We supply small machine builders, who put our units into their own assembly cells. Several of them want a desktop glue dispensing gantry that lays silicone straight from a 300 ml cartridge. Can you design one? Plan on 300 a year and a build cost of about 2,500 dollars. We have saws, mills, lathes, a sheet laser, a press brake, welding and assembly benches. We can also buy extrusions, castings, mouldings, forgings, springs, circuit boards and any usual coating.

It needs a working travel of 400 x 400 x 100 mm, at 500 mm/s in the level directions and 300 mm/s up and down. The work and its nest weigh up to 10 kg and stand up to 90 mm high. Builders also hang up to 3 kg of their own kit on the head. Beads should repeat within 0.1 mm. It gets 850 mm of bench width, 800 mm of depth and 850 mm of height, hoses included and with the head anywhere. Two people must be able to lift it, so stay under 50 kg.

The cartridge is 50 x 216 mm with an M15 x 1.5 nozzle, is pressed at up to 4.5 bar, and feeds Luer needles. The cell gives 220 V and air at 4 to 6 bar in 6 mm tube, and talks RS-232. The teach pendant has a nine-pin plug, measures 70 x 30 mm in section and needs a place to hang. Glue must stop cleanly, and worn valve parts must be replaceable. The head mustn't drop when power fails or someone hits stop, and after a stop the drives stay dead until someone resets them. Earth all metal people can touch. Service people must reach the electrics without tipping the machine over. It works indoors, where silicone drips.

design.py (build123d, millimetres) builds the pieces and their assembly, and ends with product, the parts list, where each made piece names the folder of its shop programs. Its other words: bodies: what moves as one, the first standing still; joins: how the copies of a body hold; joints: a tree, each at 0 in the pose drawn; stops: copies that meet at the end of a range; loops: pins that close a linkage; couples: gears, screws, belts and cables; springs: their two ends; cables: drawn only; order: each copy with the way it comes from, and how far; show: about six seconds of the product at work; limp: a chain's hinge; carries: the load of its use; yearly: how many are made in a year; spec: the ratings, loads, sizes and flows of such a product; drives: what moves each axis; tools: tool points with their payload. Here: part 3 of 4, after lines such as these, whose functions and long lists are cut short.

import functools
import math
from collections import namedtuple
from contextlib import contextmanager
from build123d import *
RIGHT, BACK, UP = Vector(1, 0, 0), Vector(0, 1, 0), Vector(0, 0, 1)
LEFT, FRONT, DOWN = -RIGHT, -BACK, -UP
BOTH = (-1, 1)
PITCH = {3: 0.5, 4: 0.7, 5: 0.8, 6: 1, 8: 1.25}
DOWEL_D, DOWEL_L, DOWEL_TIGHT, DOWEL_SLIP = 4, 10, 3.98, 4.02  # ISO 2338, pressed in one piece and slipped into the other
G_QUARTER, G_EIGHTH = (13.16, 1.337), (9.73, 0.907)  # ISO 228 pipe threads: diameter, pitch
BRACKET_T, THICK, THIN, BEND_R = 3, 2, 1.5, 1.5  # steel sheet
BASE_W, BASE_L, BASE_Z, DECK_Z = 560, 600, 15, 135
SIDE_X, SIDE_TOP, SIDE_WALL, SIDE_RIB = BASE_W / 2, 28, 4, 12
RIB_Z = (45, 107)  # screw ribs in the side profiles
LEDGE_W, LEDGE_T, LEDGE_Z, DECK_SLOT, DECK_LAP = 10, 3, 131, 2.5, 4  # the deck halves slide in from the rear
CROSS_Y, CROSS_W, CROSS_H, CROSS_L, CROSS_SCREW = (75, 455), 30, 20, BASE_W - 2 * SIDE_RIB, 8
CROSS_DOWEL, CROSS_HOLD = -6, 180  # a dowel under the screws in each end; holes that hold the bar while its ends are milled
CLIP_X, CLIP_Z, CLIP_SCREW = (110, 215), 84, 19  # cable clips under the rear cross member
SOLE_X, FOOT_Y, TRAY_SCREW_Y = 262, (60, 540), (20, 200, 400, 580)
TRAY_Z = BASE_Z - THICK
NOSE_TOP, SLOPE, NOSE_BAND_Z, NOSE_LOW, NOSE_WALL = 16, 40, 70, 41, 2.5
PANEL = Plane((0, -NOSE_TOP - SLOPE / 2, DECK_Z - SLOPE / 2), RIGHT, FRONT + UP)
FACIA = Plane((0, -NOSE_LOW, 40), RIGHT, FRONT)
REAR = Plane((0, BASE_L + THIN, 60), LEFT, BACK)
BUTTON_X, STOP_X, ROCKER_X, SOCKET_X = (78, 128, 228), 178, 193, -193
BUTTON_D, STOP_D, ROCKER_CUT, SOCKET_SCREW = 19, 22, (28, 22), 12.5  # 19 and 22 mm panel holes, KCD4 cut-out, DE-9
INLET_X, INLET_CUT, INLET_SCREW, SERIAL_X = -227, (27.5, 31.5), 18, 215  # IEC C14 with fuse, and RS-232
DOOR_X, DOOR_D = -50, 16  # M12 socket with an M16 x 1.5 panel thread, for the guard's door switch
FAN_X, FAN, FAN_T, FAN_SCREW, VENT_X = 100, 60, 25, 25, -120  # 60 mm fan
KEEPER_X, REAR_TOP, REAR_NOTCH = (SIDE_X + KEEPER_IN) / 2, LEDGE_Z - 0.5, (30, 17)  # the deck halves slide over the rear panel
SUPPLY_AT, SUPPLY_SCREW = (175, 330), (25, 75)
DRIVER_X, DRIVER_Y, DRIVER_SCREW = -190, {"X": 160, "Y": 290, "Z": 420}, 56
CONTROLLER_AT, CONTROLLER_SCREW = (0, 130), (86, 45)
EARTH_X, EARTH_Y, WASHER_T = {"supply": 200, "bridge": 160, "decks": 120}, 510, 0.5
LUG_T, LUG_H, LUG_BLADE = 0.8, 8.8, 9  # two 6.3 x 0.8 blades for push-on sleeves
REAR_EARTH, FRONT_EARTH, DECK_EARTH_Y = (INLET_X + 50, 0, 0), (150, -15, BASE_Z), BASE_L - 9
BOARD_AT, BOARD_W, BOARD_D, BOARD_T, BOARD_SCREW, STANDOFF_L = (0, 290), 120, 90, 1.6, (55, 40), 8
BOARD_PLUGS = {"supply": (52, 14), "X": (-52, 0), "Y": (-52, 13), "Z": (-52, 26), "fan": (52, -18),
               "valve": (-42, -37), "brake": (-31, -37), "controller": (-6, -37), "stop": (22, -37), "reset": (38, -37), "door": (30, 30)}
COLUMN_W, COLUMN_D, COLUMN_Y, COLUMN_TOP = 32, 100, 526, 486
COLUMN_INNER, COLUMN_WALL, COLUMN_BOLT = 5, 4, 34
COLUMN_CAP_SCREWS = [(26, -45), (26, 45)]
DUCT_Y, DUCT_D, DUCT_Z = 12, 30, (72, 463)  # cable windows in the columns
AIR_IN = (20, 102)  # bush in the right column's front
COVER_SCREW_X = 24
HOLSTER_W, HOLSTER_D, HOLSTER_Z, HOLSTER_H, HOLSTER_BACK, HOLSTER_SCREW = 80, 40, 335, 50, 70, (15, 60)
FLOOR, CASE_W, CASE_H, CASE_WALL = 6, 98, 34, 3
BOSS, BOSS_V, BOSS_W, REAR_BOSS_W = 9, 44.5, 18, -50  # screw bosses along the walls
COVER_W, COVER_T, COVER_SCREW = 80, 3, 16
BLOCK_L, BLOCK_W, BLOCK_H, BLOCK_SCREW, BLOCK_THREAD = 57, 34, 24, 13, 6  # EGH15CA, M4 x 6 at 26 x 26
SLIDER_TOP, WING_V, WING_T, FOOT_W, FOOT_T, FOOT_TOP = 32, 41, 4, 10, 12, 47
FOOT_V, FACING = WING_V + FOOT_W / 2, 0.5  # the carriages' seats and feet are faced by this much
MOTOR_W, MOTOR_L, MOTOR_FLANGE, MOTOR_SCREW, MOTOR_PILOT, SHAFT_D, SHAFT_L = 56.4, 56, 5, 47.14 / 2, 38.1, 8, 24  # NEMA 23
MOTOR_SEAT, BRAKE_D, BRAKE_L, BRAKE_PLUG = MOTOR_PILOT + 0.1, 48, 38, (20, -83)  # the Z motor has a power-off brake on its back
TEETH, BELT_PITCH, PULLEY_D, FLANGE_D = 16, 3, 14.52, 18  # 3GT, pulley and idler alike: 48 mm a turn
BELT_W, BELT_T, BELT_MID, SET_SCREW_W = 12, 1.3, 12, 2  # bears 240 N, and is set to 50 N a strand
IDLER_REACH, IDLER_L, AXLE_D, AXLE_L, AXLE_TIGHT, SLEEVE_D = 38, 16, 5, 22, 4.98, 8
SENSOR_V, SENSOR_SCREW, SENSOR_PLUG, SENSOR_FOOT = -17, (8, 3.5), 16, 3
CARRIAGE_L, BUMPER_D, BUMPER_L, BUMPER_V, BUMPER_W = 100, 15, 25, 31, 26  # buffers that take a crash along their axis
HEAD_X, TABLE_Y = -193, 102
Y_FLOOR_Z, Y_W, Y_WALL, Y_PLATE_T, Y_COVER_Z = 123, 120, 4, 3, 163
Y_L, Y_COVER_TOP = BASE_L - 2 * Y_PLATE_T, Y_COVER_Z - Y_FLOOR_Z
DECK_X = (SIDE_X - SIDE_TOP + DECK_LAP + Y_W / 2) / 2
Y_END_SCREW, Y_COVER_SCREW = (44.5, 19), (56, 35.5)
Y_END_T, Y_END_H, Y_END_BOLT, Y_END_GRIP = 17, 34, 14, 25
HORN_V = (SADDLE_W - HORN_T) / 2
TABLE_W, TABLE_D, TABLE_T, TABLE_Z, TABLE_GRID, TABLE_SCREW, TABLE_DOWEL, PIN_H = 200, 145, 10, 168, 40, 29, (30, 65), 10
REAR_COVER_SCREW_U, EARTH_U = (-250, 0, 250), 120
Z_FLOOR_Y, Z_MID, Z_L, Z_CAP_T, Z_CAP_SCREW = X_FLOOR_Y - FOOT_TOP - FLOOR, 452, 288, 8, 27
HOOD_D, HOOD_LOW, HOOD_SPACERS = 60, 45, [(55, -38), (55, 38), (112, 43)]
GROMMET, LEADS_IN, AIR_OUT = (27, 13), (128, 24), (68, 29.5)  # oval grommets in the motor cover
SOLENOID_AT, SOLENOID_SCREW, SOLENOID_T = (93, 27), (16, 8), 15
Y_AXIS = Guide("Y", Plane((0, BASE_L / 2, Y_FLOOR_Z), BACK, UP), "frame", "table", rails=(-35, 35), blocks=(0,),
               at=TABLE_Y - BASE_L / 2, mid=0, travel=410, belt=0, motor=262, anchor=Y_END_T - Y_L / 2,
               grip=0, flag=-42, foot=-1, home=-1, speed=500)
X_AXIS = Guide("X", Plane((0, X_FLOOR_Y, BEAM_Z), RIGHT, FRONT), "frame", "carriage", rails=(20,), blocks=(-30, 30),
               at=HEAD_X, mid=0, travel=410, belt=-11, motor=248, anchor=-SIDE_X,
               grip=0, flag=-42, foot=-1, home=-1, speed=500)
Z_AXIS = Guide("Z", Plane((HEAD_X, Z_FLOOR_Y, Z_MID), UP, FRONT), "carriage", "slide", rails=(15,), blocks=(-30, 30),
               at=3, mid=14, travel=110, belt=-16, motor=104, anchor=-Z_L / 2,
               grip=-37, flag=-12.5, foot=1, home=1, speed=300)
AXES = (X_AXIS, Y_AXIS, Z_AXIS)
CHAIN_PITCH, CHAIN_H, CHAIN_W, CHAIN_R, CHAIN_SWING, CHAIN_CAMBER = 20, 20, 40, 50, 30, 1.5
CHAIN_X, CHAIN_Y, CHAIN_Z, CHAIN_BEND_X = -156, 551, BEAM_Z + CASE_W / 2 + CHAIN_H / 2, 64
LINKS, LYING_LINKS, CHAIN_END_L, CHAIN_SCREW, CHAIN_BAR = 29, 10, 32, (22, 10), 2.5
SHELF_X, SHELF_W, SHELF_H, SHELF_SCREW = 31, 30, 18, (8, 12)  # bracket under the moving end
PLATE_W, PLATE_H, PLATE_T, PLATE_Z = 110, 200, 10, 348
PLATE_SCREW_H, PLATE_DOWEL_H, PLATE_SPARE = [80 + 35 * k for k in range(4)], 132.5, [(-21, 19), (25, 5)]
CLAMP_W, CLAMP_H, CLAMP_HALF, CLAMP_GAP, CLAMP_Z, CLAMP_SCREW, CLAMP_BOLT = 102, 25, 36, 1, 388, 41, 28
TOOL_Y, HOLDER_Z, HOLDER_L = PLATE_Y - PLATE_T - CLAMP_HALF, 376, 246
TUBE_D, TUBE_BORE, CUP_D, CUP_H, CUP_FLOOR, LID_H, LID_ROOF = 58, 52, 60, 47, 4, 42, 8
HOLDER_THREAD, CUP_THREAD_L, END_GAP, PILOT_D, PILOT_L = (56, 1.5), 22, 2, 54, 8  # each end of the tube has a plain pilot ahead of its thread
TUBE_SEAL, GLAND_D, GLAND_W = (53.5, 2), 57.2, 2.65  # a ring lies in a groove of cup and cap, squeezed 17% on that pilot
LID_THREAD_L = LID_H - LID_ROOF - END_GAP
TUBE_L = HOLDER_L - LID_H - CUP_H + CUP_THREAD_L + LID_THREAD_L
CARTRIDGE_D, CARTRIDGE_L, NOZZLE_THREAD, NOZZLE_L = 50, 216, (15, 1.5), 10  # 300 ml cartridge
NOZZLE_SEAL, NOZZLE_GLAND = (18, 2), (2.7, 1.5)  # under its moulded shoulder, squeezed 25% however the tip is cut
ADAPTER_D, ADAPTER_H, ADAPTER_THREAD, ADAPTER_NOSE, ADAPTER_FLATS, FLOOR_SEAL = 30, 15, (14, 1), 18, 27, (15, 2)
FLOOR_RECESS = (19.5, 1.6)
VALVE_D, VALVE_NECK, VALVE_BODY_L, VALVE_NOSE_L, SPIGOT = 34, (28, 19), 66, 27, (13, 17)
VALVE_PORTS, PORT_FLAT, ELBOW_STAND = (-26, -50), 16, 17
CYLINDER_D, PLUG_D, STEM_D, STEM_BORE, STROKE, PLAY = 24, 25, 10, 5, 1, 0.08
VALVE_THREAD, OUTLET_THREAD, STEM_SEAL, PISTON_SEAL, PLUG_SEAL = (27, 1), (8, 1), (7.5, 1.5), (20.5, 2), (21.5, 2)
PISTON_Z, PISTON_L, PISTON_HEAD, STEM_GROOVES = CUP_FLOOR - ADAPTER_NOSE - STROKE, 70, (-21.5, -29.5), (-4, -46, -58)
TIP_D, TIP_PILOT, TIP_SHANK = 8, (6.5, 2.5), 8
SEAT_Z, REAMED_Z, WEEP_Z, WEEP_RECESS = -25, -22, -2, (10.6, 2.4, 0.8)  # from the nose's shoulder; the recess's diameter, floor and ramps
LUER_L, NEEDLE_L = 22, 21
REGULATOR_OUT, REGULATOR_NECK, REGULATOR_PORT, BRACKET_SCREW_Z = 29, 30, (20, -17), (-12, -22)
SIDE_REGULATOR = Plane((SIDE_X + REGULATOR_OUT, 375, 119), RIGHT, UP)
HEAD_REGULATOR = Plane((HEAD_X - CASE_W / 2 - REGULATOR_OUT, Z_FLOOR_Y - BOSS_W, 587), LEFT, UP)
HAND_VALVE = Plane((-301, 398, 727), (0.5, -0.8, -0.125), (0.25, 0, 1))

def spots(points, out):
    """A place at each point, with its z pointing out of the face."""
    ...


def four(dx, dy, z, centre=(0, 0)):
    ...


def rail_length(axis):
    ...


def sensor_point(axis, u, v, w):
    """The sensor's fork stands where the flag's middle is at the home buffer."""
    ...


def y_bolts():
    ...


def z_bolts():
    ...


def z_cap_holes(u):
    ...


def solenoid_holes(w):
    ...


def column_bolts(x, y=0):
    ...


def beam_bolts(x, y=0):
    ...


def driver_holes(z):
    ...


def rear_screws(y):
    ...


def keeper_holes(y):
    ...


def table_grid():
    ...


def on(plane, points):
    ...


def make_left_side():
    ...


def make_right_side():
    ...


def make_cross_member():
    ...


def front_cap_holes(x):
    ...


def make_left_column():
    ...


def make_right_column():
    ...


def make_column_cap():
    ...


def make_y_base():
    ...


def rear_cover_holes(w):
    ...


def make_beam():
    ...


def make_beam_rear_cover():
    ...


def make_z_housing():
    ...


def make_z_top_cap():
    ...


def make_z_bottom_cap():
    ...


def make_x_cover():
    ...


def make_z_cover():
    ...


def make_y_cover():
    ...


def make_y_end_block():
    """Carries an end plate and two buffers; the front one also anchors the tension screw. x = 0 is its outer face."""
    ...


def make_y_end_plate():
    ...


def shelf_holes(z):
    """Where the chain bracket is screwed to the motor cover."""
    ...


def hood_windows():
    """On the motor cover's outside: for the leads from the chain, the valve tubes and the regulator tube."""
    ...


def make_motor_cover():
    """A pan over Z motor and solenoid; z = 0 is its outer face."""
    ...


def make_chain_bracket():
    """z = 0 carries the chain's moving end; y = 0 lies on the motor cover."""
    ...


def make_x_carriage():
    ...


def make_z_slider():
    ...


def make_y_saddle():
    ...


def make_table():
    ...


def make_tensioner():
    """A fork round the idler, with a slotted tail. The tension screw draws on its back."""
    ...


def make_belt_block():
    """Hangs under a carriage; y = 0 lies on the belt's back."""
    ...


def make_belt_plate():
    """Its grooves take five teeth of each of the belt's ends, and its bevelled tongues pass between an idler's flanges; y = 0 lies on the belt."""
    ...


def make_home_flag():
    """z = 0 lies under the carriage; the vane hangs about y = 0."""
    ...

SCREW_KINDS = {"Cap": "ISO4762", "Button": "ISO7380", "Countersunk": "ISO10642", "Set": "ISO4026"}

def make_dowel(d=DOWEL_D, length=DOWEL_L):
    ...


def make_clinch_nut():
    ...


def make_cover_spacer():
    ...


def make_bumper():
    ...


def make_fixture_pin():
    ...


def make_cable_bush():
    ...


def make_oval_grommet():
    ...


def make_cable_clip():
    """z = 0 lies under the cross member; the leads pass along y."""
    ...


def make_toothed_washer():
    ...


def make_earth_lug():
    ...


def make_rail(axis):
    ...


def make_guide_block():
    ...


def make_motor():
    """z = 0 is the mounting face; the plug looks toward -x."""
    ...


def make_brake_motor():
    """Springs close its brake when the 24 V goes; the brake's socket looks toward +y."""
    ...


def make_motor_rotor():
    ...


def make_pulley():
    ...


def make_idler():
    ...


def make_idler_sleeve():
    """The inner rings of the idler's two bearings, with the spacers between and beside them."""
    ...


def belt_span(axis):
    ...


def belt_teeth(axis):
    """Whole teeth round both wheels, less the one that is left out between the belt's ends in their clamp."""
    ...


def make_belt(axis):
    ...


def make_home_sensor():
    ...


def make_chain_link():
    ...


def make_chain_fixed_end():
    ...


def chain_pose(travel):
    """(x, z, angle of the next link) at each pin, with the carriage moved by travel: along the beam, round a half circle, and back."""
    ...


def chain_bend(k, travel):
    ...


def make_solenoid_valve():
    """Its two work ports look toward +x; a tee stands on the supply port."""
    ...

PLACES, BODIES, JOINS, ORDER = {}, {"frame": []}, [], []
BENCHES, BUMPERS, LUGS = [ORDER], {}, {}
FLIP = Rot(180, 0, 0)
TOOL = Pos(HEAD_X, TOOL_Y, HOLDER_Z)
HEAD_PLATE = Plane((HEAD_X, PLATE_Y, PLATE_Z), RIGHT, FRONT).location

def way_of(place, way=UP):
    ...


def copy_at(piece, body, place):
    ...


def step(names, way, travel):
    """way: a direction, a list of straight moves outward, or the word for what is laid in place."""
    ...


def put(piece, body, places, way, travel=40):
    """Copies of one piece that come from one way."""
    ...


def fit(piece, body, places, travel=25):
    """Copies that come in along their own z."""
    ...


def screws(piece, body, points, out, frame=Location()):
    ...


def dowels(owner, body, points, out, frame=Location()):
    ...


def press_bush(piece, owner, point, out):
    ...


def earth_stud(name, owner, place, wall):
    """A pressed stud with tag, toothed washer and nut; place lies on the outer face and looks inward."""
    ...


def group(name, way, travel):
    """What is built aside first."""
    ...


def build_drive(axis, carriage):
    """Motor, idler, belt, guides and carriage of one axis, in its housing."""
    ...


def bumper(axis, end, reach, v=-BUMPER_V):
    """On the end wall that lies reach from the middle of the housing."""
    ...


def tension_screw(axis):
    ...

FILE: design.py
def build_base():
    bars = fit("Cross member", "frame", [Pos(0, y, RIB_Z[1]) for y in CROSS_Y])
    for bar, y in zip(bars, CROSS_Y):
        for hand in BOTH:
            dowels(bar, "frame", [(hand * CROSS_L / 2, y, RIB_Z[1] + CROSS_DOWEL)], RIGHT * hand)
    dowels(bars[1], "frame", [(0, CROSS_Y[1], RIB_Z[1] + CROSS_H / 2)], UP)
    for hand, piece in zip(BOTH, ("Left side", "Right side")):
        side = put(piece, "frame", Pos(hand * SIDE_X, 0), RIGHT * hand, 60)
        screws("Cap screw M6x16", "frame", [(hand * (SIDE_X - 6.5), y + s * CROSS_SCREW, RIB_Z[1]) for y in CROSS_Y for s in BOTH], RIGHT * hand)
        dowels(side, "frame", [(hand * SIDE_X, COLUMN_Y, z) for z in RIB_Z], RIGHT * hand)
        press_bush("Cable bush", side, (hand * (SIDE_X - SIDE_WALL), COLUMN_Y + DUCT_Y, DUCT_Z[0]), LEFT * hand)
    clips = [Pos(s * x, CROSS_Y[1], RIB_Z[1] - CROSS_H / 2) * Rot(0, 0, 90 - 90 * s) for s in BOTH for x in CLIP_X]
    put("Cable clip", "frame", clips, DOWN)
    fit("Button screw M4x10", "frame", [clip * Pos(CLIP_SCREW, 0, -2) * FLIP for clip in clips])


def y_ends():
    return [Y_AXIS.frame.location * Rot(0, 0, turn) * Pos(-Y_L / 2, 0) for turn in (0, 180)]


def build_y_axis():
    frame = Y_AXIS.frame.location
    fit("Y base", "frame", frame)
    screws("Button screw M5x16", "frame", y_bolts(), UP, frame)
    drive = build_drive(Y_AXIS, "Y saddle")
    for s, place, name in zip(BOTH, y_ends(), ("front stop", "rear stop")):
        with group(name, UP, 50):
            fit("Y end block", "frame", place)
            for side in BOTH:
                bumper(Y_AXIS, s, Y_L / 2 - Y_END_T, side * BUMPER_V)
    screws("Cap screw M4x30", "frame", four((Y_L - Y_END_T) / 2, Y_END_BOLT, Y_END_GRIP), UP, frame)
    tension_screw(Y_AXIS)
    return drive


def build_table():
    """Y is first set square to X with a dial gauge on the carriage, and its four screws are tightened."""
    fit("Y cover", "frame", Y_AXIS.frame.location)
    for end in y_ends():
        put("Y end plate", "frame", end, way_of(end, LEFT), 20)
        for piece, (v, w) in (("Button screw M5x12", Y_END_SCREW), ("Button screw M3x10", Y_COVER_SCREW)):
            screws(piece, "frame", [(-Y_PLATE_T, s * v, w) for s in BOTH], LEFT, end)
    table = Pos(0, TABLE_Y, TABLE_Z)
    dowels("Y saddle-1", "table", [(s * HORN_V, 0, 0) for s in BOTH], UP, table)
    fit("Table", "table", table)
    screws("Countersunk screw M4x20", "table", four(HORN_V, TABLE_SCREW, TABLE_T), UP, table)
    fit("Fixture pin", "table", [table * Pos(p) for p in table_grid()[:4]])


def build_column(hand, piece):
    with group(piece.lower(), RIGHT * hand, 40):
        post = fit(piece, "frame", Pos(hand * SIDE_X, COLUMN_Y))
        press_bush("Cable bush", post, (hand * SIDE_X, COLUMN_Y + DUCT_Y, DUCT_Z[1]), LEFT * hand)
        bumper(X_AXIS, hand, SIDE_X)
    screws("Cap screw M6x16", "frame", column_bolts(hand * (SIDE_X + COLUMN_INNER), COLUMN_Y), RIGHT * hand)
    cap = Pos(hand * SIDE_X, COLUMN_Y, COLUMN_TOP) * Rot(0, 0, 90 - 90 * hand)
    fit("Column cap", "frame", cap)
    screws("Button screw M3x10", "frame", [(x, y, THIN) for x, y in COLUMN_CAP_SCREWS], UP, cap)


def build_bridge():
    frame = X_AXIS.frame.location
    build_column(-1, "Left column")
    with group("X axis", RIGHT, 40):
        beam = fit("Beam", "frame", frame)
        drive = build_drive(X_AXIS, "X carriage")
        for hand in BOTH:
            dowels(beam, "frame", [(hand * SIDE_X, s * BOSS_V, -FLOOR / 2) for s in BOTH], RIGHT * hand, frame)
    build_column(1, "Right column")
    for hand in BOTH:
        screws("Cap screw M5x16", "frame", beam_bolts(hand * (SIDE_X + COLUMN_INNER), COLUMN_Y), RIGHT * hand)
    tension_screw(X_AXIS)
    LUGS["beam"] = frame * Pos(EARTH_U, 0, -FLOOR) * FLIP
    for piece, z in (("Earth lug", 0), ("Toothed washer", LUG_T), ("Button screw M4x6", LUG_T + WASHER_T)):
        fit(piece, "frame", LUGS["beam"] * Pos(0, 0, z), 70)
    fit("X cover", "frame", frame * Pos(0, 0, CASE_H))
    screws("Button screw M3x10", "frame", four(SIDE_X + COVER_SCREW_X, COVER_SCREW, CASE_H + COVER_T), UP, frame)
    put("Beam rear cover", "frame", frame * Pos(0, 0, CASE_H - COLUMN_D - THIN), BACK)
    screws("Button screw M3x6", "frame", rear_cover_holes(CASE_H - COLUMN_D - THIN), DOWN, frame)
    return drive


def build_z_axis():
    frame, back = Z_AXIS.frame.location, -FLOOR - HOOD_D - THIN
    dowels("X carriage-1", "carriage", [(X_AXIS.at, s * FOOT_V, FOOT_TOP) for s in BOTH], UP, X_AXIS.frame.location)
    fit("Z housing", "carriage", frame)
    screws("Countersunk screw M5x12", "carriage", z_bolts(), UP, frame)
    drive = build_drive(Z_AXIS, "Z slider")
    for end, piece in zip(BOTH, ("Z bottom cap", "Z top cap")):
        with group(piece.lower(), UP * end, 40):
            fit(piece, "carriage", frame * Pos(end * Z_L / 2, 0))
            bumper(Z_AXIS, end, Z_L / 2)
        screws("Button screw M3x16", "carriage", z_cap_holes(end * (Z_L / 2 + Z_CAP_T)), RIGHT * end, frame)
    tension_screw(Z_AXIS)
    fit("Z cover", "carriage", frame * Pos(0, 0, CASE_H))
    screws("Button screw M3x10", "carriage", four((Z_L + Z_CAP_T) / 2, COVER_SCREW, CASE_H + COVER_T), UP, frame)
    fit("Solenoid valve", "carriage", frame * Pos(*SOLENOID_AT, -FLOOR) * FLIP, 70)
    screws("Cap screw M3x20", "carriage", solenoid_holes(-FLOOR - SOLENOID_T), DOWN, frame)
    fit("Cover spacer", "carriage", [frame * Pos(u, v, -FLOOR) * FLIP for u, v in HOOD_SPACERS], 70)
    with group("hood", BACK, 70):
        hood = fit("Motor cover", "carriage", frame * Pos(0, 0, back))
        JOINS.extend([nut, hood, "press"] for nut in fit("Clinch nut", "carriage", [frame * Pos(p) for p in shelf_holes(back + THIN)]))
        for window in hood_windows():
            fit("Oval grommet", "carriage", frame * Pos(0, 0, back) * window.location, 6)
    screws("Button screw M4x10", "carriage", [(u, v, back) for u, v in HOOD_SPACERS], DOWN, frame)
    put("Chain bracket", "carriage", Pos(HEAD_X + SHELF_X, Z_FLOOR_Y - back, CHAIN_Z + 2 * CHAIN_R - CHAIN_H / 2), BACK)
    screws("Button screw M3x8", "carriage", shelf_holes(back - BRACKET_T), DOWN, frame)
    return drive


def link_body(k):
    return "frame" if k < LYING_LINKS else f"link {k}"


def link_place(k):
    x, z, angle = chain_pose(0)[k]
    return Pos(x, CHAIN_Y, z) * Rot(0, -angle, 0)


def build_chain():
    floor = lambda way: [(way * CHAIN_SCREW[0], s * CHAIN_SCREW[1], way * (CHAIN_H / 2 - CHAIN_BAR)) for s in BOTH]
    last = fit("Chain fixed end", "frame", link_place(0))
    screws("Button screw M3x6", "frame", floor(-1), UP, link_place(0))
    for k in range(LINKS):
        link = put("Chain link", link_body(k), link_place(k), "opened")  # its cheeks spring over the next link's pins
        if k < LYING_LINKS:
            JOINS.append([link, last, "linked"])
        last = link
    put("Chain moving end", "carriage", link_place(LINKS), "opened")
    screws("Button screw M3x6", "carriage", floor(1), DOWN, link_place(LINKS))
    for way, k, body, end in ((-1, 0, "frame", "Chain fixed end-1"), (1, LINKS, "carriage", "Chain moving end-1")):
        JOINS.append([put("Relief tie", body, link_place(k) * Pos(way * (CHAIN_END_L + 3), 0, way), "tied"), end, "tie"])


def build_socket(panel, wall):
    put("Socket", "frame", panel * Pos(0, 0, -wall), way_of(panel, DOWN), 20)
    fit("Jack screw", "frame", [panel * Pos(s * SOCKET_SCREW, 0) for s in BOTH])


def build_tray():
    with group("electrics", DOWN, 50):
        tray = fit("Tray", "frame", Pos(0, 0, TRAY_Z))
        standoffs = put("Standoff", "frame", [Pos(p) for p in four(*BOARD_SCREW, TRAY_Z, BOARD_AT)], DOWN)
        seats = driver_holes(TRAY_Z) + four(*CONTROLLER_SCREW, TRAY_Z, CONTROLLER_AT)
        JOINS.extend([name, tray, "press"] for name in standoffs + fit("Clinch nut", "frame", [Pos(p) * FLIP for p in seats]))
        for name, x in EARTH_X.items():
            earth_stud(name, tray, Pos(x, EARTH_Y, TRAY_Z), THICK)
        fit("Power supply", "frame", Pos(*SUPPLY_AT, BASE_Z))
        screws("Button screw M4x5", "frame", four(*SUPPLY_SCREW, TRAY_Z, SUPPLY_AT), DOWN)  # the supply allows 3 mm of screw in its floor
        fit("Driver", "frame", [Pos(DRIVER_X, y, BASE_Z) for y in DRIVER_Y.values()])
        fit("Controller", "frame", Pos(*CONTROLLER_AT, BASE_Z))
        fit("Transfer board", "frame", Pos(*BOARD_AT, TRAY_Z + STANDOFF_L))
        screws("Button screw M3x8", "frame", [(x, y, BASE_Z + 3) for x, y, _ in seats], UP)
        screws("Button screw M3x6", "frame", four(*BOARD_SCREW, TRAY_Z + STANDOFF_L + BOARD_T, BOARD_AT), UP)
    screws("Button screw M4x10", "frame", [(s * SOLE_X, y, TRAY_Z) for s in BOTH for y in TRAY_SCREW_Y], DOWN)
    put("Foot", "frame", [Pos(s * SOLE_X, y, TRAY_Z) for s in BOTH for y in FOOT_Y], DOWN, 15)

def build_panels():
    panel, facia, rear = PANEL.location, FACIA.location, REAR.location
    with group("front", FRONT, 40):
        front = fit("Front profile", "frame", Location())
        earth_stud("front", front, Pos(FRONT_EARTH), NOSE_WALL)
        fit("Button", "frame", [panel * Pos(x, 0) for x in BUTTON_X], 30)
        fit("Button nut", "frame", [panel * Pos(x, 0, -NOSE_WALL) * FLIP for x in BUTTON_X])
        stop = panel * Pos(STOP_X, 0)
        fit("Stop collar", "frame", stop)
        step([copy_at("Stop switch", "frame", stop), copy_at("Stop knob", "frame", stop)], PANEL.z_dir, 55)
        fit("Stop nut", "frame", stop * Pos(0, 0, -NOSE_WALL) * FLIP, 32)
        switch, _ = step([copy_at(piece, "frame", facia * Pos(ROCKER_X, 0)) for piece in ("Power switch", "Power rocker")], FRONT, 35)
        JOINS.append([switch, front, "snap"])
        build_socket(facia * Pos(SOCKET_X, 0), NOSE_WALL)
    for hand in BOTH:
        put("Front cap", "frame", Pos(hand * (SIDE_X - THICK / 2), 0), RIGHT * hand, 20)
        screws("Button screw M4x10", "frame", front_cap_holes(hand * SIDE_X), RIGHT * hand)
    with group("rear", BACK, 40):
        wall = fit("Rear panel", "frame", rear)
        JOINS.extend([nut, wall, "press"] for nut in fit("Clinch nut", "frame", spots(keeper_holes(BASE_L), FRONT)))
        earth_stud("rear", wall, rear * Pos(REAR_EARTH) * FLIP, THIN)
        fit("Mains inlet", "frame", rear * Pos(INLET_X, 0), 35)
        screws("Button screw M3x8", "frame", [(INLET_X + s * INLET_SCREW, 0, 3) for s in BOTH], UP, rear)
        fit("Small nut", "frame", [rear * Pos(INLET_X + s * INLET_SCREW, 0, -THIN) * FLIP for s in BOTH], 30)
        put("Fan", "frame", rear * Pos(FAN_X, 0, -THIN), FRONT)
        screws("Button screw M4x30", "frame", four(FAN_SCREW, FAN_SCREW, 0, (FAN_X, 0)), UP, rear)
        fit("Nut", "frame", [rear * Pos(p) * FLIP for p in four(FAN_SCREW, FAN_SCREW, -THIN - FAN_T, (FAN_X, 0))], 10)
        fit("Door socket", "frame", rear * Pos(DOOR_X, 0), 30)
        fit("Door nut", "frame", rear * Pos(DOOR_X, 0, -THIN) * FLIP)
        build_socket(rear * Pos(SERIAL_X, 0), THIN)
    screws("Button screw M4x10", "frame", rear_screws(REAR.origin.Y), BACK)


def build_decks():
    """Every lead is plugged in from above first. A deck's earth lead is pushed on while the deck still stands 60 out at the rear."""
    for hand, name in zip(BOTH, ("left deck", "right deck")):
        half = Pos(hand * DECK_X, 0, LEDGE_Z)
        with group(name, BACK, BASE_L + 10):
            earth_stud(name, fit("Deck half", "frame", half), half * Pos(0, DECK_EARTH_Y, THICK) * FLIP, THICK)
    put("Deck keeper", "frame", [Pos(hand * KEEPER_X, REAR.origin.Y) for hand in BOTH], BACK, 25)
    screws("Button screw M3x6", "frame", keeper_holes(REAR.origin.Y + THIN), BACK)


def build_valve():
    piston, nose = TOOL * Pos(0, 0, PISTON_Z), TOOL * Pos(0, 0, -VALVE_BODY_L)
    outlet = nose * Pos(0, 0, -VALVE_NOSE_L - SPIGOT[1])
    fit("Valve body", "slide", TOOL)
    put("Valve spring", "slide", piston * Pos(0, 0, PISTON_HEAD[0]), DOWN, 50)
    with group("piston", DOWN, 60):
        fit("Valve piston", "valve piston", piston)
        for z in STEM_GROOVES:
            put("Stem seal", "valve piston", piston * Pos(0, 0, z), UP if z > PISTON_HEAD[0] else DOWN, 25)
        fit("Piston seal", "valve piston", piston * Pos(0, 0, sum(PISTON_HEAD) / 2), 30)
        put("Valve tip", "valve piston", piston * Pos(0, 0, -PISTON_L), DOWN, 10)
    with group("nose", DOWN, 45):
        holder = fit("Valve nose", "slide", nose)
        JOINS.append([fit("Valve seat", "slide", nose * Pos(0, 0, SEAT_Z), 50), holder, "press"])
        fit("Plug seal", "slide", nose * Pos(0, 0, 11))
    luer = put("Luer adapter", "slide", outlet, DOWN, 10)
    JOINS.append([put("Needle", "slide", outlet * Pos(0, 0, -LUER_L), DOWN, 10), luer, "press"])
    for mouth in VALVE_ELBOWS:
        fit("Valve elbow", "slide", mouth.location)


def build_head():
    clamp, adapter = Pos(HEAD_X, TOOL_Y, CLAMP_Z), TOOL * Pos(0, 0, CUP_FLOOR)
    dowels("Z slider-1", "slide", [(s * FOOT_V, PLATE_DOWEL_H, 0) for s in BOTH], UP, HEAD_PLATE)
    with group("head plate", FRONT, 20):
        fit("Head plate", "slide", HEAD_PLATE)
        seat = put("Clamp seat", "slide", clamp, FRONT)
        screws("Cap screw M5x16", "slide", [(s * CLAMP_BOLT, CLAMP_Z + CLAMP_H / 2 - PLATE_Z, 5) for s in BOTH], DOWN, HEAD_PLATE)
    screws("Cap screw M5x12", "slide", [(s * FOOT_V, h, PLATE_T - 5) for s in BOTH for h in PLATE_SCREW_H], UP, HEAD_PLATE)
    with group("tool", FRONT, 50):
        build_valve()
        cup = fit("Holder cup", "slide", TOOL)
        fit("Tube seal", "slide", TOOL * Pos(0, 0, CUP_H - CUP_THREAD_L + PILOT_L / 2))
        fit("Floor seal", "slide", adapter * Pos(0, 0, -FLOOR_RECESS[1] / 2), 50)
        with group("adapter", UP, 70):
            fit("Outlet adapter", "slide", adapter)
            put("Stem seal", "slide", adapter * Pos(0, 0, 2.5 - ADAPTER_NOSE), DOWN, 10)
            fit("Nozzle seal", "slide", adapter * Pos(0, 0, ADAPTER_H - NOZZLE_GLAND[1] / 2))
    bar = put("Clamp bar", "slide", clamp, FRONT)
    JOINS.extend([[bar, cup, "clamp"], [seat, cup, "clamp"]])
    # The clamp bears on the cup's thin wall: its two screws are tightened to 5 N m
    screws("Cap screw M8x40", "slide", [(s * CLAMP_SCREW, 8 - CLAMP_HALF, CLAMP_H / 2) for s in BOTH], FRONT, clamp)
    fit("Cartridge", "slide", adapter * Pos(0, 0, ADAPTER_H), 50)
    fit("Holder tube", "slide", TOOL * Pos(0, 0, CUP_H - CUP_THREAD_L), CARTRIDGE_L)
    with group("lid", UP, 50):
        fit("Holder cap", "slide", TOOL * Pos(0, 0, HOLDER_L - LID_H))
        put("Tube seal", "slide", TOOL * Pos(0, 0, HOLDER_L - LID_H + LID_THREAD_L - PILOT_L / 2), DOWN)
        fit("Straight fitting", "slide", TOOL * Pos(0, 0, HOLDER_L))


def regulator_port(regulator, out, mouth=UP):
    return Plane(regulator.origin + out * REGULATOR_PORT[0] + UP * REGULATOR_PORT[1], mouth, out)


def build_regulator(regulator, body):
    """Both regulators stand the same way round, with IN to the front; only bracket, gauge and plug change sides."""
    frame, out = regulator.location, regulator.x_dir
    put("Regulator bracket", body, frame, out)
    screws("Button screw M4x10", body, [(BRACKET_T - REGULATOR_OUT, 0, z) for z in BRACKET_SCREW_Z], RIGHT, frame)
    with group(f"{body} regulator", DOWN, 45):
        fit("Regulator", body, Pos(regulator.origin))
        fit("Gauge plug", body, regulator_port(regulator, -out).location)
    fit("Regulator nut", body, frame * Pos(0, 0, BRACKET_T), 45)
    gauge = regulator_port(regulator, out, UP.cross(out)).location
    step([copy_at("Gauge", body, gauge), copy_at("Gauge dial", body, gauge * Pos(0, 0, 31))], out, 20)
    fit("Regulator elbow", body, regulator_port(regulator, FRONT, DOWN).location)


def build_air():
    build_regulator(SIDE_REGULATOR, "frame")
    fit("Straight fitting", "frame", regulator_port(SIDE_REGULATOR, BACK).location)
    press_bush("Tube bush", "Right column-1", (SIDE_X + AIR_IN[0], COLUMN_Y - COLUMN_D / 2, AIR_IN[1]), FRONT)
    build_regulator(HEAD_REGULATOR, "carriage")
    fit("Regulator elbow", "carriage", regulator_port(HEAD_REGULATOR, BACK).location)
    fit("Hand valve", "carriage", HAND_VALVE.location)
    for k in TIED:
        put("Cable tie", ARCH[k][0], Plane(ARCH[k][1], arch_way(k).cross(FRONT), arch_way(k)).location, "tied")
    holster = Pos(SIDE_X + COLUMN_W, COLUMN_Y, HOLSTER_Z)
    put("Pendant holder", "frame", holster, RIGHT)
    screws("Button screw M3x6", "frame", [(THIN, s * HOLSTER_SCREW[0], HOLSTER_SCREW[1]) for s in BOTH], RIGHT, holster)


# The two valve tubes arch side by side over the head: body, middle of the pair, and the way from the first tube to the second.
ARCH = [("carriage", (-232, 471, 617), (1, -1, 1)), ("carriage", (-265, 468, 647), (0.4, -1, 0.4)), ("carriage", (-285, 461, 679), (0.4, -1, 0.4)),
        ("carriage", (-309, 458, 718), (0.3, -1, 0)), ("carriage", (-331, 432, 736), (0.6, -0.4, -0.7)), ("carriage", (-349, 390, 697), (1, 0, 0)),
        ("slide", (-346, 368, 644), (1, 0.3, 0)), ("slide", (-321, 353, 595), (0.6, 0.6, 0.4)), ("slide", (-282, 342, 558), (0.6, 0.3, 0.7)),
        ("slide", (-237, 329, 526), (0.7, 0, 0.7)), ("slide", (-204, 322, 483), (1, 0, 0)), ("slide", (-194, 322, 402), (1, 0, 0))]
TIED = (2, 4, 8)
VALVE_ELBOWS = [Plane((HEAD_X, TOOL_Y - PORT_FLAT, HOLDER_Z + z), UP.rotate(Axis.Y, lean), FRONT) for z, lean in zip(VALVE_PORTS, (15, -28))]


def arch_way(k):
    before = Vector(ARCH[k - 1][1]) if k else Vector(ARCH[0][1]) + DOWN * 25
    after = Vector(ARCH[k + 1][1]) if k + 1 < len(ARCH) else before + DOWN * 100
    return (after - before).normalized()


build_base()
DRIVES = {"Y": build_y_axis(), "X": build_bridge(), "Z": build_z_axis()}
build_table()
build_chain()
build_tray()
build_panels()
build_decks()
build_head()
build_air()


# ================================================================ cables and tubes
POLES = ((-1.25, "red plastic"), (1.25, "black plastic"))  # the two wires of a 2.5 mm plug


def run(body, d, *corners):
    """Points and directions along straight runs, with bends of four diameters' radius where there is room."""
    points = [Vector(c) for c in corners]
    legs = [b - a for a, b in zip(points, points[1:])]
    halves = [0] + [math.radians(a.get_angle(b)) / 2 for a, b in zip(legs, legs[1:])] + [0]
    room = [leg.length / max(math.tan(a) + math.tan(b), 1e-6) for leg, a, b in zip(legs, halves, halves[1:])]
    through = [(points[0], legs[0].normalized())]
    for k in range(1, len(legs)):
        before, after, radius = legs[k - 1].normalized(), legs[k].normalized(), min(4 * d, room[k - 1], room[k])
        reach, inward = radius * math.tan(halves[k]), radius * (1 / math.cos(halves[k]) - 1)
        through += [(points[k] - before * reach, before), (points[k] + (after - before).normalized() * inward, (before + after).normalized()),
                    (points[k] + after * reach, after)]
    through.append((points[-1], legs[-1].normalized()))
    return [[body, p, way] for k, (p, way) in enumerate(through) if not k or (p - through[k - 1][0]).length > 0.5]


def cable(d, finish, *corners):
    return {"d": d, "finish": finish, "through": run("frame", d, *corners)}


def bridged(d, finish, a, b, z):
    """A lead between two plugs that look up, carried across at height z."""
    return cable(d, finish, a, (*a[:2], z), (*b[:2], z), b)


def chained(d, finish, lane, before, after):
    """A lead that runs through the drag chain, lane mm behind its middle."""
    y, last = CHAIN_Y + lane, chain_pose(0)[-1]
    links = [[link_body(k), (link_place(k) * Pos(CHAIN_PITCH / 2, lane)).position, way_of(link_place(k), RIGHT)] for k in range(LYING_LINKS - 1, LINKS)]
    return {"d": d, "finish": finish, "through": run("frame", d, *before, (CHAIN_X - 20, y, CHAIN_Z)) + links
            + run("carriage", d, (last[0] - 20, y, last[1]), (last[0] - 45, y, last[1]), *after)}


def board_plug(name, pole=0):
    return (BOARD_AT[0] + BOARD_PLUGS[name][0] + pole, BOARD_AT[1] + BOARD_PLUGS[name][1], TRAY_Z + STANDOFF_L + BOARD_T)


def driver_plug(name, use):
    return (DRIVER_X + 44, DRIVER_Y[name] + {"signal": -34, "supply": 3, "motor": 32}[use], BASE_Z + 25)


def controller_plug(x, row=1):
    return (CONTROLLER_AT[0] + x, CONTROLLER_AT[1] + 48 * row, BASE_Z + 32)


def supply_terminal(x):
    return (SUPPLY_AT[0] + x, SUPPLY_AT[1] - 100, BASE_Z + 20)


def lug(name, side, out):
    """From one blade of an earth tag, straight out."""
    return [(LUGS[name] * Pos(side * LUG_BLADE, 0, LUG_H + z)).position for z in (0, out)]


def clipped(x, z=0):
    """Rearward through a clip under the cross member."""
    return [(x, CROSS_Y[1] + y, CLIP_Z + z) for y in (-35, 30)]


def rise(plug, z):
    return [plug, (*plug[:2], z)]


def motor_plug(axis, out=0):
    return axis.frame.from_local_coords((axis.motor - MOTOR_W / 2 - 4 - out, axis.belt, -FLOOR - 44))


def brake_plug(pole, out=0):
    return Z_AXIS.frame.from_local_coords((Z_AXIS.motor, Z_AXIS.belt + BRAKE_PLUG[0] + out, BRAKE_PLUG[1] - FLOOR - pole))


def sensor_plug(axis, out=0):
    return axis.frame.from_local_coords(sensor_point(axis, SENSOR_PLUG, 0, -FLOOR - 2 - out))


def panel_lead(d, x, depth, *rest):
    return cable(d, "grey plastic", *on(PANEL, [(x, 0, -depth), (x, 0, -60)]), *rest)


def valve_tube(side):
    port = Z_AXIS.frame.from_local_coords((SOLENOID_AT[0] + 27, SOLENOID_AT[1] - 5 * side, -FLOOR - 9))
    mouth, through = VALVE_ELBOWS[side < 0], [["carriage", port, UP], ["carriage", port + UP * 22, UP]]
    for k, (body, middle, apart) in enumerate(ARCH):
        way = arch_way(k)
        through.append([body, Vector(middle) + way.cross(Vector(apart)).cross(way).normalized() * side * (8 if k + 1 == len(ARCH) else 3.2), way])
    return {"d": 6, "finish": "clear", "through": through + [["slide", p, -mouth.x_dir] for p in on(mouth, [(14, 0, ELBOW_STAND), (6, 0, ELBOW_STAND)])]}


def harness():
    low = Z_MID + LEADS_IN[0]
    side_in, head_in = (regulator_port(r, FRONT, DOWN).from_local_coords((14, 0, 11)) for r in (SIDE_REGULATOR, HEAD_REGULATOR))
    head_out = regulator_port(HEAD_REGULATOR, BACK).from_local_coords((14, 0, 11))
    side_out = regulator_port(SIDE_REGULATOR, BACK).from_local_coords((0, 0, 6))
    lid, flow = Vector(HEAD_X, TOOL_Y, HOLDER_Z + HOLDER_L + 6), HAND_VALVE.x_dir
    inner, outer = CLIP_X
    return [
        # mains and earth
        cable(6, "black rubber", (234, 573.5, 60), (234, 540, 60), *clipped(outer + 5)[::-1], (234, 110, 60), (200, 40, 40), (200, -13, 40)),
        cable(6, "black rubber", (186, -13, 40), (186, 60, 40), (200, 130, 66), *rise(supply_terminal(40), 66)[::-1]),
        cable(3, "green plastic", (222, 573.5, 60), (222, 555, 60), *lug("rear", -1, 38)[::-1]),
        cable(3, "green plastic", *lug("rear", 1, 45), *lug("supply", 1, 38)[::-1]),
        cable(3, "green plastic", *lug("supply", -1, 32), *rise(supply_terminal(20), 54)[::-1]),
        cable(3, "green plastic", *lug("bridge", 1, 24), (250, 531, 64), (298, 531, 64), (298, 531, 455), (190, 531, 459), (150, 545, 445),
              *lug("beam", 1, 22)[::-1]),
        cable(3, "green plastic", *lug("bridge", -1, 32), (110, 440, 54), (110, 60, 50), *lug("front", -1, 25)[::-1]),
        # the decks' leads lie in a loop, 100 longer than their way
        cable(3, "green plastic", *lug("decks", 1, 28), (80, 530, 52), (80, 575, 52), *lug("right deck", -1, 52)[::-1]),
        cable(3, "green plastic", *lug("decks", -1, 14), (-60, 470, 38), (-200, 520, 38), *lug("left deck", 1, 60)[::-1]),
        # 24 V
        bridged(6, "red plastic", supply_terminal(-25), board_plug("supply"), 62),
        *[bridged(4, "red plastic", board_plug(name), driver_plug(name, "supply"), 58) for name in DRIVER_Y],
        bridged(4, "red plastic", board_plug("controller"), controller_plug(-10), 64),
        *[cable(2, colour, *rise(board_plug("fan", 2 * pole), 45), (2 * pole + 66, 290, 45), (2 * pole + 66, 350, 45), (2 * pole - 72, 520, 45), (pole - 72, 575, 45))
          for pole, colour in POLES],
        panel_lead(4, STOP_X, 32, (STOP_X, 70, 72), *rise(board_plug("stop"), 72)[::-1]),
        panel_lead(3, BUTTON_X[1] + 4, 26, (BUTTON_X[1] + 4, 50, 67), *rise(board_plug("reset"), 67)[::-1]),
        cable(4, "grey plastic", (-DOOR_X, 581.5, 60), (-DOOR_X, 540, 60), *rise(board_plug("door"), 60)[::-1]),
        # signals
        *[bridged(4, "grey plastic", controller_plug(x), driver_plug(name, "signal"), 66) for name, x in zip(DRIVER_Y, (-66, -58, -50))],
        *[panel_lead(3, x, 26, (x, y, 72), *rise(controller_plug(plug, -1), z)[::-1])
          for x, y, plug, z in zip(BUTTON_X, (30, 36, 42), (35, 50, 65), (64, 72, 86))],
        cable(5, "grey plastic", (SOCKET_X, -26.5, 40), (SOCKET_X, 20, 40), *rise(controller_plug(-55, -1), 76)[::-1]),
        cable(4, "grey plastic", (-SERIAL_X, 588, 60), (-SERIAL_X, 540, 56), (-90, 500, 50), (-90, 260, 50), *rise(controller_plug(-42), 74)[::-1]),
        # motors, home sensors, solenoid and brake
        cable(5, "black rubber", *rise(driver_plug("Y", "motor"), 73), motor_plug(Y_AXIS, 60), motor_plug(Y_AXIS)),
        cable(3, "grey plastic", sensor_plug(Y_AXIS), sensor_plug(Y_AXIS, 35), *rise(controller_plug(17, -1), 70)[::-1]),
        cable(5, "black rubber", *rise(driver_plug("X", "motor"), 91), (inner, 330, 91), *clipped(inner), (150, 543, 76), (299, 543, 76), (299, 543, 460),
              (185, 543, 460), motor_plug(X_AXIS, 31), motor_plug(X_AXIS)),
        cable(3, "grey plastic", *rise(controller_plug(-34), 82), *clipped(-inner - 8), (-130, 529, 80), (-298, 529, 74), (-298, 529, 455), (-258, 545, 455),
              sensor_plug(X_AXIS, 27), sensor_plug(X_AXIS)),
        chained(5, "black rubber", -10, [*rise(driver_plug("Z", "motor"), 68), (-160, 395, 78), (-outer, 385, CLIP_Z), clipped(-outer)[1], (-outer, 535, 68),
                                         (-299, 535, 68), (-299, 535, 464),
                                         (-240, 535, 464), (-203, 541, CHAIN_Z)],
                [(-209, 541, low), (-209, 507, low), (-209, 507, 507), motor_plug(Z_AXIS, 17), motor_plug(Z_AXIS)]),
        chained(3, "grey plastic", -5.5, [*rise(controller_plug(-26), 82), *clipped(-inner - 2), (-120, 541, 80), (-298, 541, 75), (-298, 541, 464),
                                          (-240, 541, 464), (-203, 545.5, CHAIN_Z)],
                [(-214, 545.5, low), (-214, 490, low), (-208, 490, 520), sensor_plug(Z_AXIS, 25), sensor_plug(Z_AXIS)]),
        *[chained(2, colour, pole - 1.5, [*rise(board_plug("valve", pole), 82), *clipped(pole - inner + 5), (pole - 110, 546 + pole, 80),
                                          (-298, 546 + pole, 75), (-298, 546 + pole, 464), (-240, 546 + pole, 464), (-203, 549.5 + pole, CHAIN_Z)],
                  [(-218.5 - pole, 549.5 + pole, low), (-218.5 - pole, 512, low), (-217 - pole, 512, 525), (-217 - pole, 483, 525)])
          for pole, colour in POLES],
        *[chained(2, colour, pole + 9.5, [*rise(board_plug("brake", pole), 77), *clipped(pole - inner + 5, -6), (pole - 105, 535 + pole, 62),
                                          (-305, 535 + pole, 62), (-305, 535 + pole, 472), (-262, 535 + pole, 472), (-240, 560.5 + pole, 471),
                                          (-226, 560.5 + pole, 471), (-203, 560.5 + pole, CHAIN_Z)],
                  [(-222, 560.5 + pole, low), brake_plug(pole, 25), brake_plug(pole)])
          for pole, colour in POLES],
        # air
        cable(6, "clear", side_in, (side_in.X, side_in.Y, 3.2), (side_in.X - 12, 620, 3.2)),
        chained(6, "clear", 4, [side_out, side_out + BACK * 25, (300, 455, AIR_IN[1]), (300, 536, AIR_IN[1]), (303, 536, 469), (190, 536, 469),
                                (100, 540, 450), (-220, 545, 450), (-220, 555, CHAIN_Z)],
                [(-236, 555, low), (-226, 532, low), (-225, 495, low), (-225, 495, 560)]),
        {"d": 6, "finish": "clear", "through": run("carriage", 6, (-225, 495, 542), (-225, 495, 518), (head_in.X, 495, 518),
                                                   (head_in.X, head_in.Y, 534), head_in)},
        {"d": 6, "finish": "clear", "through": run("carriage", 6, head_out, head_out + UP * 62, (-290, 476, 690), HAND_VALVE.origin - flow * 50,
                                                   HAND_VALVE.origin - flow * 15)},
        # the tube to the holder cap bows forward, as slack for the Z stroke
        {"d": 6, "finish": "clear", "through": [["carriage", HAND_VALVE.origin + flow * 15, flow], ["carriage", HAND_VALVE.origin + flow * 26, flow],
                                                ["carriage", (-260, 325, 713), (0.8, -0.5, -0.3)], ["slide", (-208, 343, 679), (0.25, 0.85, -0.45)],
                                                ["slide", lid + UP * 12, DOWN], ["slide", lid, DOWN]]},
        valve_tube(-1), valve_tube(1)]


# ================================================================ motion
def travel_range(axis):
    return [axis.mid - axis.at + s * axis.travel / 2 for s in BOTH]


def path_moves(start, end, seconds):
    count, moves = max(1, math.ceil(abs(end[0] - start[0]) / 7)), []
    for k in range(1, count + 1):
        x, y = (a + (b - a) * k / count for a, b in zip(start, end))
        links = {f"chain {n}": round(chain_bend(n, x) - chain_bend(n, 0), 3) for n in range(LYING_LINKS, LINKS)}
        moves.append({"move": {"X": x, "Y": y, **links}, "seconds": seconds / count, "steady": True})
    return moves


def dispensing_job():
    corners = [(x - HEAD_X, TOOL_Y - TABLE_Y + y) for x, y in ((-45, -45), (65, -45), (65, 45), (-45, 45), (-45, -45))]
    return [{"move": {"Z": 30}, "seconds": 0.4}, *path_moves((0, 0), corners[0], 1.2),
            {"move": {"Z": -40}, "seconds": 0.6}, {"move": {"valve": STROKE}, "seconds": 0.1},
            *[move for a, b in zip(corners, corners[1:]) for move in path_moves(a, b, 0.8)],
            {"move": {"valve": 0}, "seconds": 0.1}, {"move": {"Z": 30}, "seconds": 0.5}, {"move": {"Y": 0}, "seconds": 0.8}]


# ================================================================ parts list
def made(name, material, finish, **more):
    return {name: {"folder": name.lower().replace(" ", "_"), "material": material, "finish": finish, **more}}


def bought(name, what, material, finish, grams, **more):
    return {name: {"bought": what, "material": material, "finish": finish, "grams": grams, **more}}


def thread(size, z0, z1, male=False):
    """A thread on the piece's z axis."""
    return {"male": male, "d": size[0], "pitch": size[1], "from": [0, 0, z0], "to": [0, 0, z1]}


def tapped(size, points, out, depth):
    return [{"male": False, "d": size[0], "pitch": size[1], "from": p, "to": Vector(p) - out * depth} for p in points]


def metric(m):
    return (m, PITCH[m])


def parts_list():
    profile, plate, steel, stainless = "aluminium 6063-T6", "aluminium 6061-T6", "steel DC01", "stainless steel 303"
    silver, white, blue, black, nickel = "aluminium", "#e2e2e0 paint", "#23708a anodised aluminium", "black plastic", "nickel"
    reach, port = REGULATOR_PORT
    chain, motor = "drag chain 15 x 30 R38, pitch 20, with end links", "stepper motor NEMA 23, 57 x 56, 8 mm shaft, 1.5 N m, 3 A"
    braked, idler = f"{motor}, with power-off brake 1 N m, 24 V 5 W", f"toothed idler 3GT, {TEETH} teeth, on two ball bearings, {AXLE_D} bore"
    stop, rocker = "emergency stop button 22 mm, latching, 2 NC, 24 V 3 A", "rocker switch KCD4, two-pole, 250 V 16 A"
    gauge = "pressure gauge 40 mm, 10 bar, G1/8"
    entries = [
        *[made(name, profile, "#dddcd8 paint") for name in ("Left side", "Right side", "Front profile")],
        *[made(name, profile, silver) for name in ("Left column", "Right column", "Beam", "Y base", "X cover", "Y cover", "Z cover",
                                                   "X carriage", "Y saddle", "Z housing", "Z slider")],
        *[made(name, plate, silver) for name in ("Cross member", "Y end block", "Z top cap", "Z bottom cap", "Table", "Head plate", "Clamp seat",
                                                 "Clamp bar", "Belt block", "Belt plate", "Tensioner")],
        *[made(name, "aluminium 5052-H32", silver) for name in ("Column cap", "Y end plate")],
        *[made(name, steel, white) for name in ("Deck half", "Deck keeper", "Front cap", "Rear panel", "Beam rear cover", "Motor cover", "Pendant holder")],
        *[made(name, steel, "zinc steel") for name in ("Regulator bracket", "Chain bracket", "Home flag")],
        made("Tray", "galvanised steel DX51D", "zinc steel"),
        made("Transfer board", "FR4", "green plastic"),
        made("Valve seat", "acetal (POM)", "white plastic"),
        made("Valve spring", "spring steel", "steel"),
        made("Holder cup", plate, silver, threads=[thread(HOLDER_THREAD, CUP_H, CUP_H - CUP_THREAD_L + PILOT_L)]),
        made("Holder tube", plate, silver, threads=[thread(HOLDER_THREAD, PILOT_L + 1, CUP_THREAD_L - 3, True),
                                                    thread(HOLDER_THREAD, TUBE_L - PILOT_L - 1, TUBE_L - LID_THREAD_L + 3, True)]),
        made("Holder cap", plate, silver, threads=[thread(HOLDER_THREAD, 0, LID_THREAD_L - PILOT_L)]),
        made("Outlet adapter", stainless, "stainless steel", threads=[thread(ADAPTER_THREAD, -11, -2, True)]),
        made("Valve body", plate, blue, threads=[thread(ADAPTER_THREAD, 0, -7.5), thread(VALVE_THREAD, -VALVE_BODY_L, 6.5 - VALVE_BODY_L)]),
        made("Valve nose", plate, blue, threads=[thread(VALVE_THREAD, 6, 2, True)]),
        made("Valve piston", stainless, "stainless steel", threads=[thread(metric(6), TIP_PILOT[1] - PISTON_L, TIP_SHANK + 1 - PISTON_L)]),
        made("Valve tip", stainless, "stainless steel", threads=[thread(metric(6), TIP_SHANK, TIP_PILOT[1] + 1, True)]),
        *[{name: {"bought": f"{SCREW_KINDS[name.split()[0]]} {name.split()[2]}", "finish": "blackened steel" if "M8" in name else "stainless steel"}}
          for name in PLACES if " screw M" in name],
        {"Dowel": {"bought": f"ISO2338 {DOWEL_D}x{DOWEL_L}"}, "Nut": {"bought": "ISO4032 M4"}, "Small nut": {"bought": "ISO4032 M3"},
         "Stud": {"bought": "STUD M4x12"}, "Standoff": {"bought": f"STANDOFF M3x{STANDOFF_L}"}, "Clinch nut": {"bought": "CLINCH M3"},
         "Idler pin": {"bought": f"ISO2338 {AXLE_D}x{AXLE_L}"}},
        {name: {"bought": "ORING {}x{}".format(*size)}
         for name, size in (("Stem seal", STEM_SEAL), ("Piston seal", PISTON_SEAL), ("Plug seal", PLUG_SEAL),
                            ("Nozzle seal", NOZZLE_SEAL), ("Floor seal", FLOOR_SEAL), ("Tube seal", TUBE_SEAL))},
        bought("Cover spacer", "hex spacer M4 x 60, male and female", "brass C360", nickel, 20, threads=[thread(metric(4), 0, -5, True), thread(metric(4), HOOD_D, HOOD_D - 10)]),
        bought("Jack screw", "D-sub jack post M3", "brass C360", nickel, 1, threads=[thread(metric(3), 0, -6, True)]),
        bought("Fixture pin", "hardened locating pin 4.5 x 10 with M4 stud", "stainless steel 420", "stainless steel", 2, threads=[thread(metric(4), 0, -8, True)]),
        bought("Foot", "rubber foot 36 x 13 with M8 stud", "rubber", "black rubber", 35, threads=[thread(metric(8), 0, 10, True)]),
        bought("Bumper", f"polyurethane buffer {BUMPER_D} x {BUMPER_L}, 90 Shore A, with M4 steel stud", "TPU", "black rubber", 8, threads=[thread(metric(4), 0, -6, True)]),
        bought("Tube bush", "rubber push-in grommet for a 10 mm hole", "rubber", "black rubber", 0.4),
        bought("Cable bush", "rubber push-in cable grommet for a 30 mm hole", "rubber", "black rubber", 1),
        bought("Oval grommet", "oval rubber grommet for a 27 x 13 hole in 1.5 sheet", "rubber", "black rubber", 1),
        bought("Cable clip", "nylon cable clamp 24 x 22 for an M4 screw", "PA6", "white plastic", 2),
        bought("Relief tie", "cable tie 3.5 mm, as strain relief", "PA6", black, 0.3, flexible=True),
        bought("Toothed washer", "toothed lock washer DIN 6797 M4", "spring steel", "zinc steel", 0.1),
        bought("Earth lug", "earth tag M4 with two 6.3 blades for locking push-on sleeves", "brass C260", nickel, 2),
        *[bought(f"{a.name} rail", f"profile rail EGR15U, {rail_length(a)} long", "bearing steel 100Cr6", "steel", 1.25 * rail_length(a)) for a in AXES],
        bought("Guide block", "linear guide block EGH15CA", "bearing steel 100Cr6", "steel", 150, threads=tapped(metric(4), four(BLOCK_SCREW, BLOCK_SCREW, BLOCK_H), UP, BLOCK_THREAD)),
        bought("Motor", motor, "mild steel S235", "black paint", 480),
        bought("Motor rotor", motor, "mild steel S235", "steel", 220),
        bought("Brake motor", braked, "mild steel S235", "black paint", 800),
        bought("Brake motor rotor", braked, "mild steel S235", "steel", 250),
        bought("Idler", idler, plate, silver, 7),
        bought("Idler sleeve", idler, "bearing steel 100Cr6", "steel", 4),
        bought("Pulley", f"timing pulley 3GT, {TEETH} teeth, {SHAFT_D} bore", plate, silver, 9,
               threads=[t for out in (RIGHT, BACK) for t in tapped(metric(3), [out * FLANGE_D / 2 + UP * SET_SCREW_W], out, (FLANGE_D - SHAFT_D) / 2)]),
        *[bought(f"{a.name} belt", f"open timing belt 3GT with glass cords, {BELT_W} wide, cut to {belt_teeth(a) * BELT_PITCH}", "rubber", "black rubber",
                 round(0.065 * belt_span(a))) for a in AXES],
        bought("Home sensor", "slotted optical sensor EE-SX674, 24 V 15 mA", "PC", black, 4),
        *[bought(name, chain, "PA6", black, grams) for name, grams in (("Chain link", 8), ("Chain fixed end", 9), ("Chain moving end", 9))],
        bought("Button", "metal push button 19 mm, two-pole, 24 V 2 A", stainless, "stainless steel", 20, threads=[thread((BUTTON_D, 1), 0, -16, True)]),
        bought("Button nut", "panel nut M19 x 1", "brass C360", nickel, 3, threads=[thread((BUTTON_D, 1), 0, 3)]),
        bought("Stop switch", stop, "PA6", black, 30, threads=[thread((STOP_D, 1.5), 0, -14, True)]),
        bought("Stop knob", stop, "PA6", "#b5302e plastic", 10),
        bought("Stop nut", "panel nut M22 x 1.5", "PA6", black, 2, threads=[thread((STOP_D, 1.5), 0, 5)]),
        bought("Stop collar", "guard collar for a 22 mm stop button", "ABS", "#f0a040 plastic", 6),
        bought("Power switch", rocker, "PA6", black, 12),
        bought("Power rocker", rocker, "PC", "#8e2420 plastic", 3),
        bought("Socket", "D-sub socket DE-9", "PBT-GF30", "#3a4250 plastic", 7, threads=tapped(metric(3), [(s * SOCKET_SCREW, 0, 0) for s in BOTH], UP, 5)),
        bought("Mains inlet", "IEC C14 inlet with fuse, 250 V 5 A", "PA6", black, 20),
        bought("Door socket", "panel socket M12, four-pole, 24 V 4 A, with M16 x 1.5 thread and loose plug", "brass C360", nickel, 15, threads=[thread((DOOR_D, 1.5), 0, -14, True)]),
        bought("Door nut", "panel nut M16 x 1.5", "brass C360", nickel, 5, threads=[thread((DOOR_D, 1.5), 0, 5)]),
        bought("Fan", "fan 60 x 25, 24 V 2 W", "PBT-GF30", black, 55),
        bought("Power supply", "enclosed power supply LRS-350-24, 220 V to 24 V 14.6 A", "aluminium 5052-H32", silver, 760, threads=tapped(metric(4), four(*SUPPLY_SCREW, 0), DOWN, 5)),
        bought("Driver", "microstep driver DM542, 24 V 4.2 A peak", plate, "black paint", 280),
        bought("Controller", "three-axis dispensing controller, 24 V 0.4 A, 12 inputs, 8 outputs, RS-232", steel, "dark grey paint", 520),
        bought("Regulator", "air regulator AR2000, G1/4, 10 bar, with two gauge ports", "aluminium A380", black, 170,
               threads=[thread((REGULATOR_NECK, 1.5), 0, 12, True),
                        *[t for s in BOTH for t in tapped(G_EIGHTH, [(s * reach, 0, port)], RIGHT * s, 7)],
                        *[t for s in BOTH for t in tapped(G_QUARTER, [(0, s * reach, port)], BACK * s, 9)]]),
        bought("Regulator nut", "panel nut M30 x 1.5", "acetal (POM)", "#b8323c plastic", 5, threads=[thread((REGULATOR_NECK, 1.5), 0, 9)]),
        bought("Gauge", gauge, steel, "black paint", 48, threads=[thread(G_EIGHTH, 0, -6, True)]),
        bought("Gauge plug", "socket plug G1/8 with sealing ring", steel, "blackened steel", 5, threads=[thread(G_EIGHTH, 0, -6, True)]),
        bought("Gauge dial", gauge, plate, "white paint", 3),
        bought("Straight fitting", "push-in fitting G1/4 to 6 mm", "brass C360", nickel, 15, threads=[thread(G_QUARTER, 0, -7, True)]),
        bought("Regulator elbow", "push-in swivel elbow G1/4 to 6 mm", "brass C360", black, 18, threads=[thread(G_QUARTER, 0, -7, True)]),
        bought("Valve elbow", "push-in swivel elbow M5 to 6 mm", "brass C360", black, 7, threads=[thread(metric(5), 0, -3.5, True)]),
        bought("Hand valve", "in-line 3/2 hand valve for 6 mm tube", "PBT-GF30", "#dedcd4 plastic", 25),
        bought("Solenoid valve", "5/2 solenoid valve 24 V 2.5 W with push-in ports and supply tee", plate, silver, 90),
        bought("Cable tie", "cable tie 3.5 mm", "PA6", black, 0.3, flexible=True),
        bought("Cartridge", "silicone cartridge 300 ml, 50 x 216, full", "HDPE", "white plastic", 360, threads=[thread(NOZZLE_THREAD, 0, -NOZZLE_L, True)]),
        bought("Luer adapter", "adapter M8 x 1 to Luer lock", stainless, nickel, 14, threads=[thread(OUTLET_THREAD, 0, 6, True)]),
        bought("Needle", "dispensing needle 14 gauge, Luer hub", stainless, "stainless steel", 2)]
    return {name: entry for some in entries for name, entry in some.items()}


def copies(piece, shape):
    return [place * shape for place in PLACES[piece]]


if __name__ == "__main__":
    assembly = Compound(children=[
        *copies("Cross member", make_cross_member()),  # Cross member
        *copies("Left side", make_left_side()),  # Left side
        *copies("Dowel", make_dowel()),  # Dowel
        *copies("Cable bush", make_cable_bush()),  # Cable bush
        *copies("Right side", make_right_side()),  # Right side
        *copies("Cable clip", make_cable_clip()),  # Cable clip
        *copies("Y base", make_y_base()),  # Y base
        *copies("Motor", make_motor()),  # Motor
        *copies("Motor rotor", make_motor_rotor()),  # Motor rotor
        *copies("Pulley", make_pulley()),  # Pulley

        *copies("Tensioner", make_tensioner()),  # Tensioner
        *copies("Idler", make_idler()),  # Idler
        *copies("Idler sleeve", make_idler_sleeve()),  # Idler sleeve
        *copies("Idler pin", make_dowel(AXLE_D, AXLE_L)),  # Idler pin
        *copies("Belt plate", make_belt_plate()),  # Belt plate
        *copies("Belt block", make_belt_block()),  # Belt block
        *copies("Y belt", make_belt(Y_AXIS)),  # Y belt
        *copies("Y rail", make_rail(Y_AXIS)),  # Y rail
        *copies("Guide block", make_guide_block()),  # Guide block
        *copies("Home sensor", make_home_sensor()),  # Home sensor
        *copies("Y saddle", make_y_saddle()),  # Y saddle
        *copies("Home flag", make_home_flag()),  # Home flag
        *copies("Y end block", make_y_end_block()),  # Y end block
        *copies("Bumper", make_bumper()),  # Bumper
        *copies("Y cover", make_y_cover()),  # Y cover
        *copies("Y end plate", make_y_end_plate()),  # Y end plate
        *copies("Table", make_table()),  # Table
        *copies("Fixture pin", make_fixture_pin()),  # Fixture pin
        *copies("Left column", make_left_column()),  # Left column
        *copies("Column cap", make_column_cap()),  # Column cap
        *copies("Beam", make_beam()),  # Beam
        *copies("X belt", make_belt(X_AXIS)),  # X belt
        *copies("X rail", make_rail(X_AXIS)),  # X rail
        *copies("X carriage", make_x_carriage()),  # X carriage
        *copies("Right column", make_right_column()),  # Right column
        *copies("Earth lug", make_earth_lug()),  # Earth lug
        *copies("Toothed washer", make_toothed_washer()),  # Toothed washer
        *copies("X cover", make_x_cover()),  # X cover
        *copies("Beam rear cover", make_beam_rear_cover()),  # Beam rear cover
        *copies("Z housing", make_z_housing()),  # Z housing
        *copies("Brake motor", make_brake_motor()),  # Brake motor
        *copies("Brake motor rotor", make_motor_rotor()),  # Brake motor rotor
        *copies("Z belt", make_belt(Z_AXIS)),  # Z belt
        *copies("Z rail", make_rail(Z_AXIS)),  # Z rail
        *copies("Z slider", make_z_slider()),  # Z slider
        *copies("Z bottom cap", make_z_bottom_cap()),  # Z bottom cap
        *copies("Z top cap", make_z_top_cap()),  # Z top cap
        *copies("Z cover", make_z_cover()),  # Z cover
        *copies("Solenoid valve", make_solenoid_valve()),  # Solenoid valve
        *copies("Cover spacer", make_cover_spacer()),  # Cover spacer
        *copies("Motor cover", make_motor_cover()),  # Motor cover
        *copies("Clinch nut", make_clinch_nut()),  # Clinch nut
        *copies("Oval grommet", make_oval_grommet()),  # Oval grommet
        *copies("Chain bracket", make_chain_bracket()),  # Chain bracket
        *copies("Chain fixed end", make_chain_fixed_end()),  # Chain fixed end
        *copies("Chain link", make_chain_link()),  # Chain link
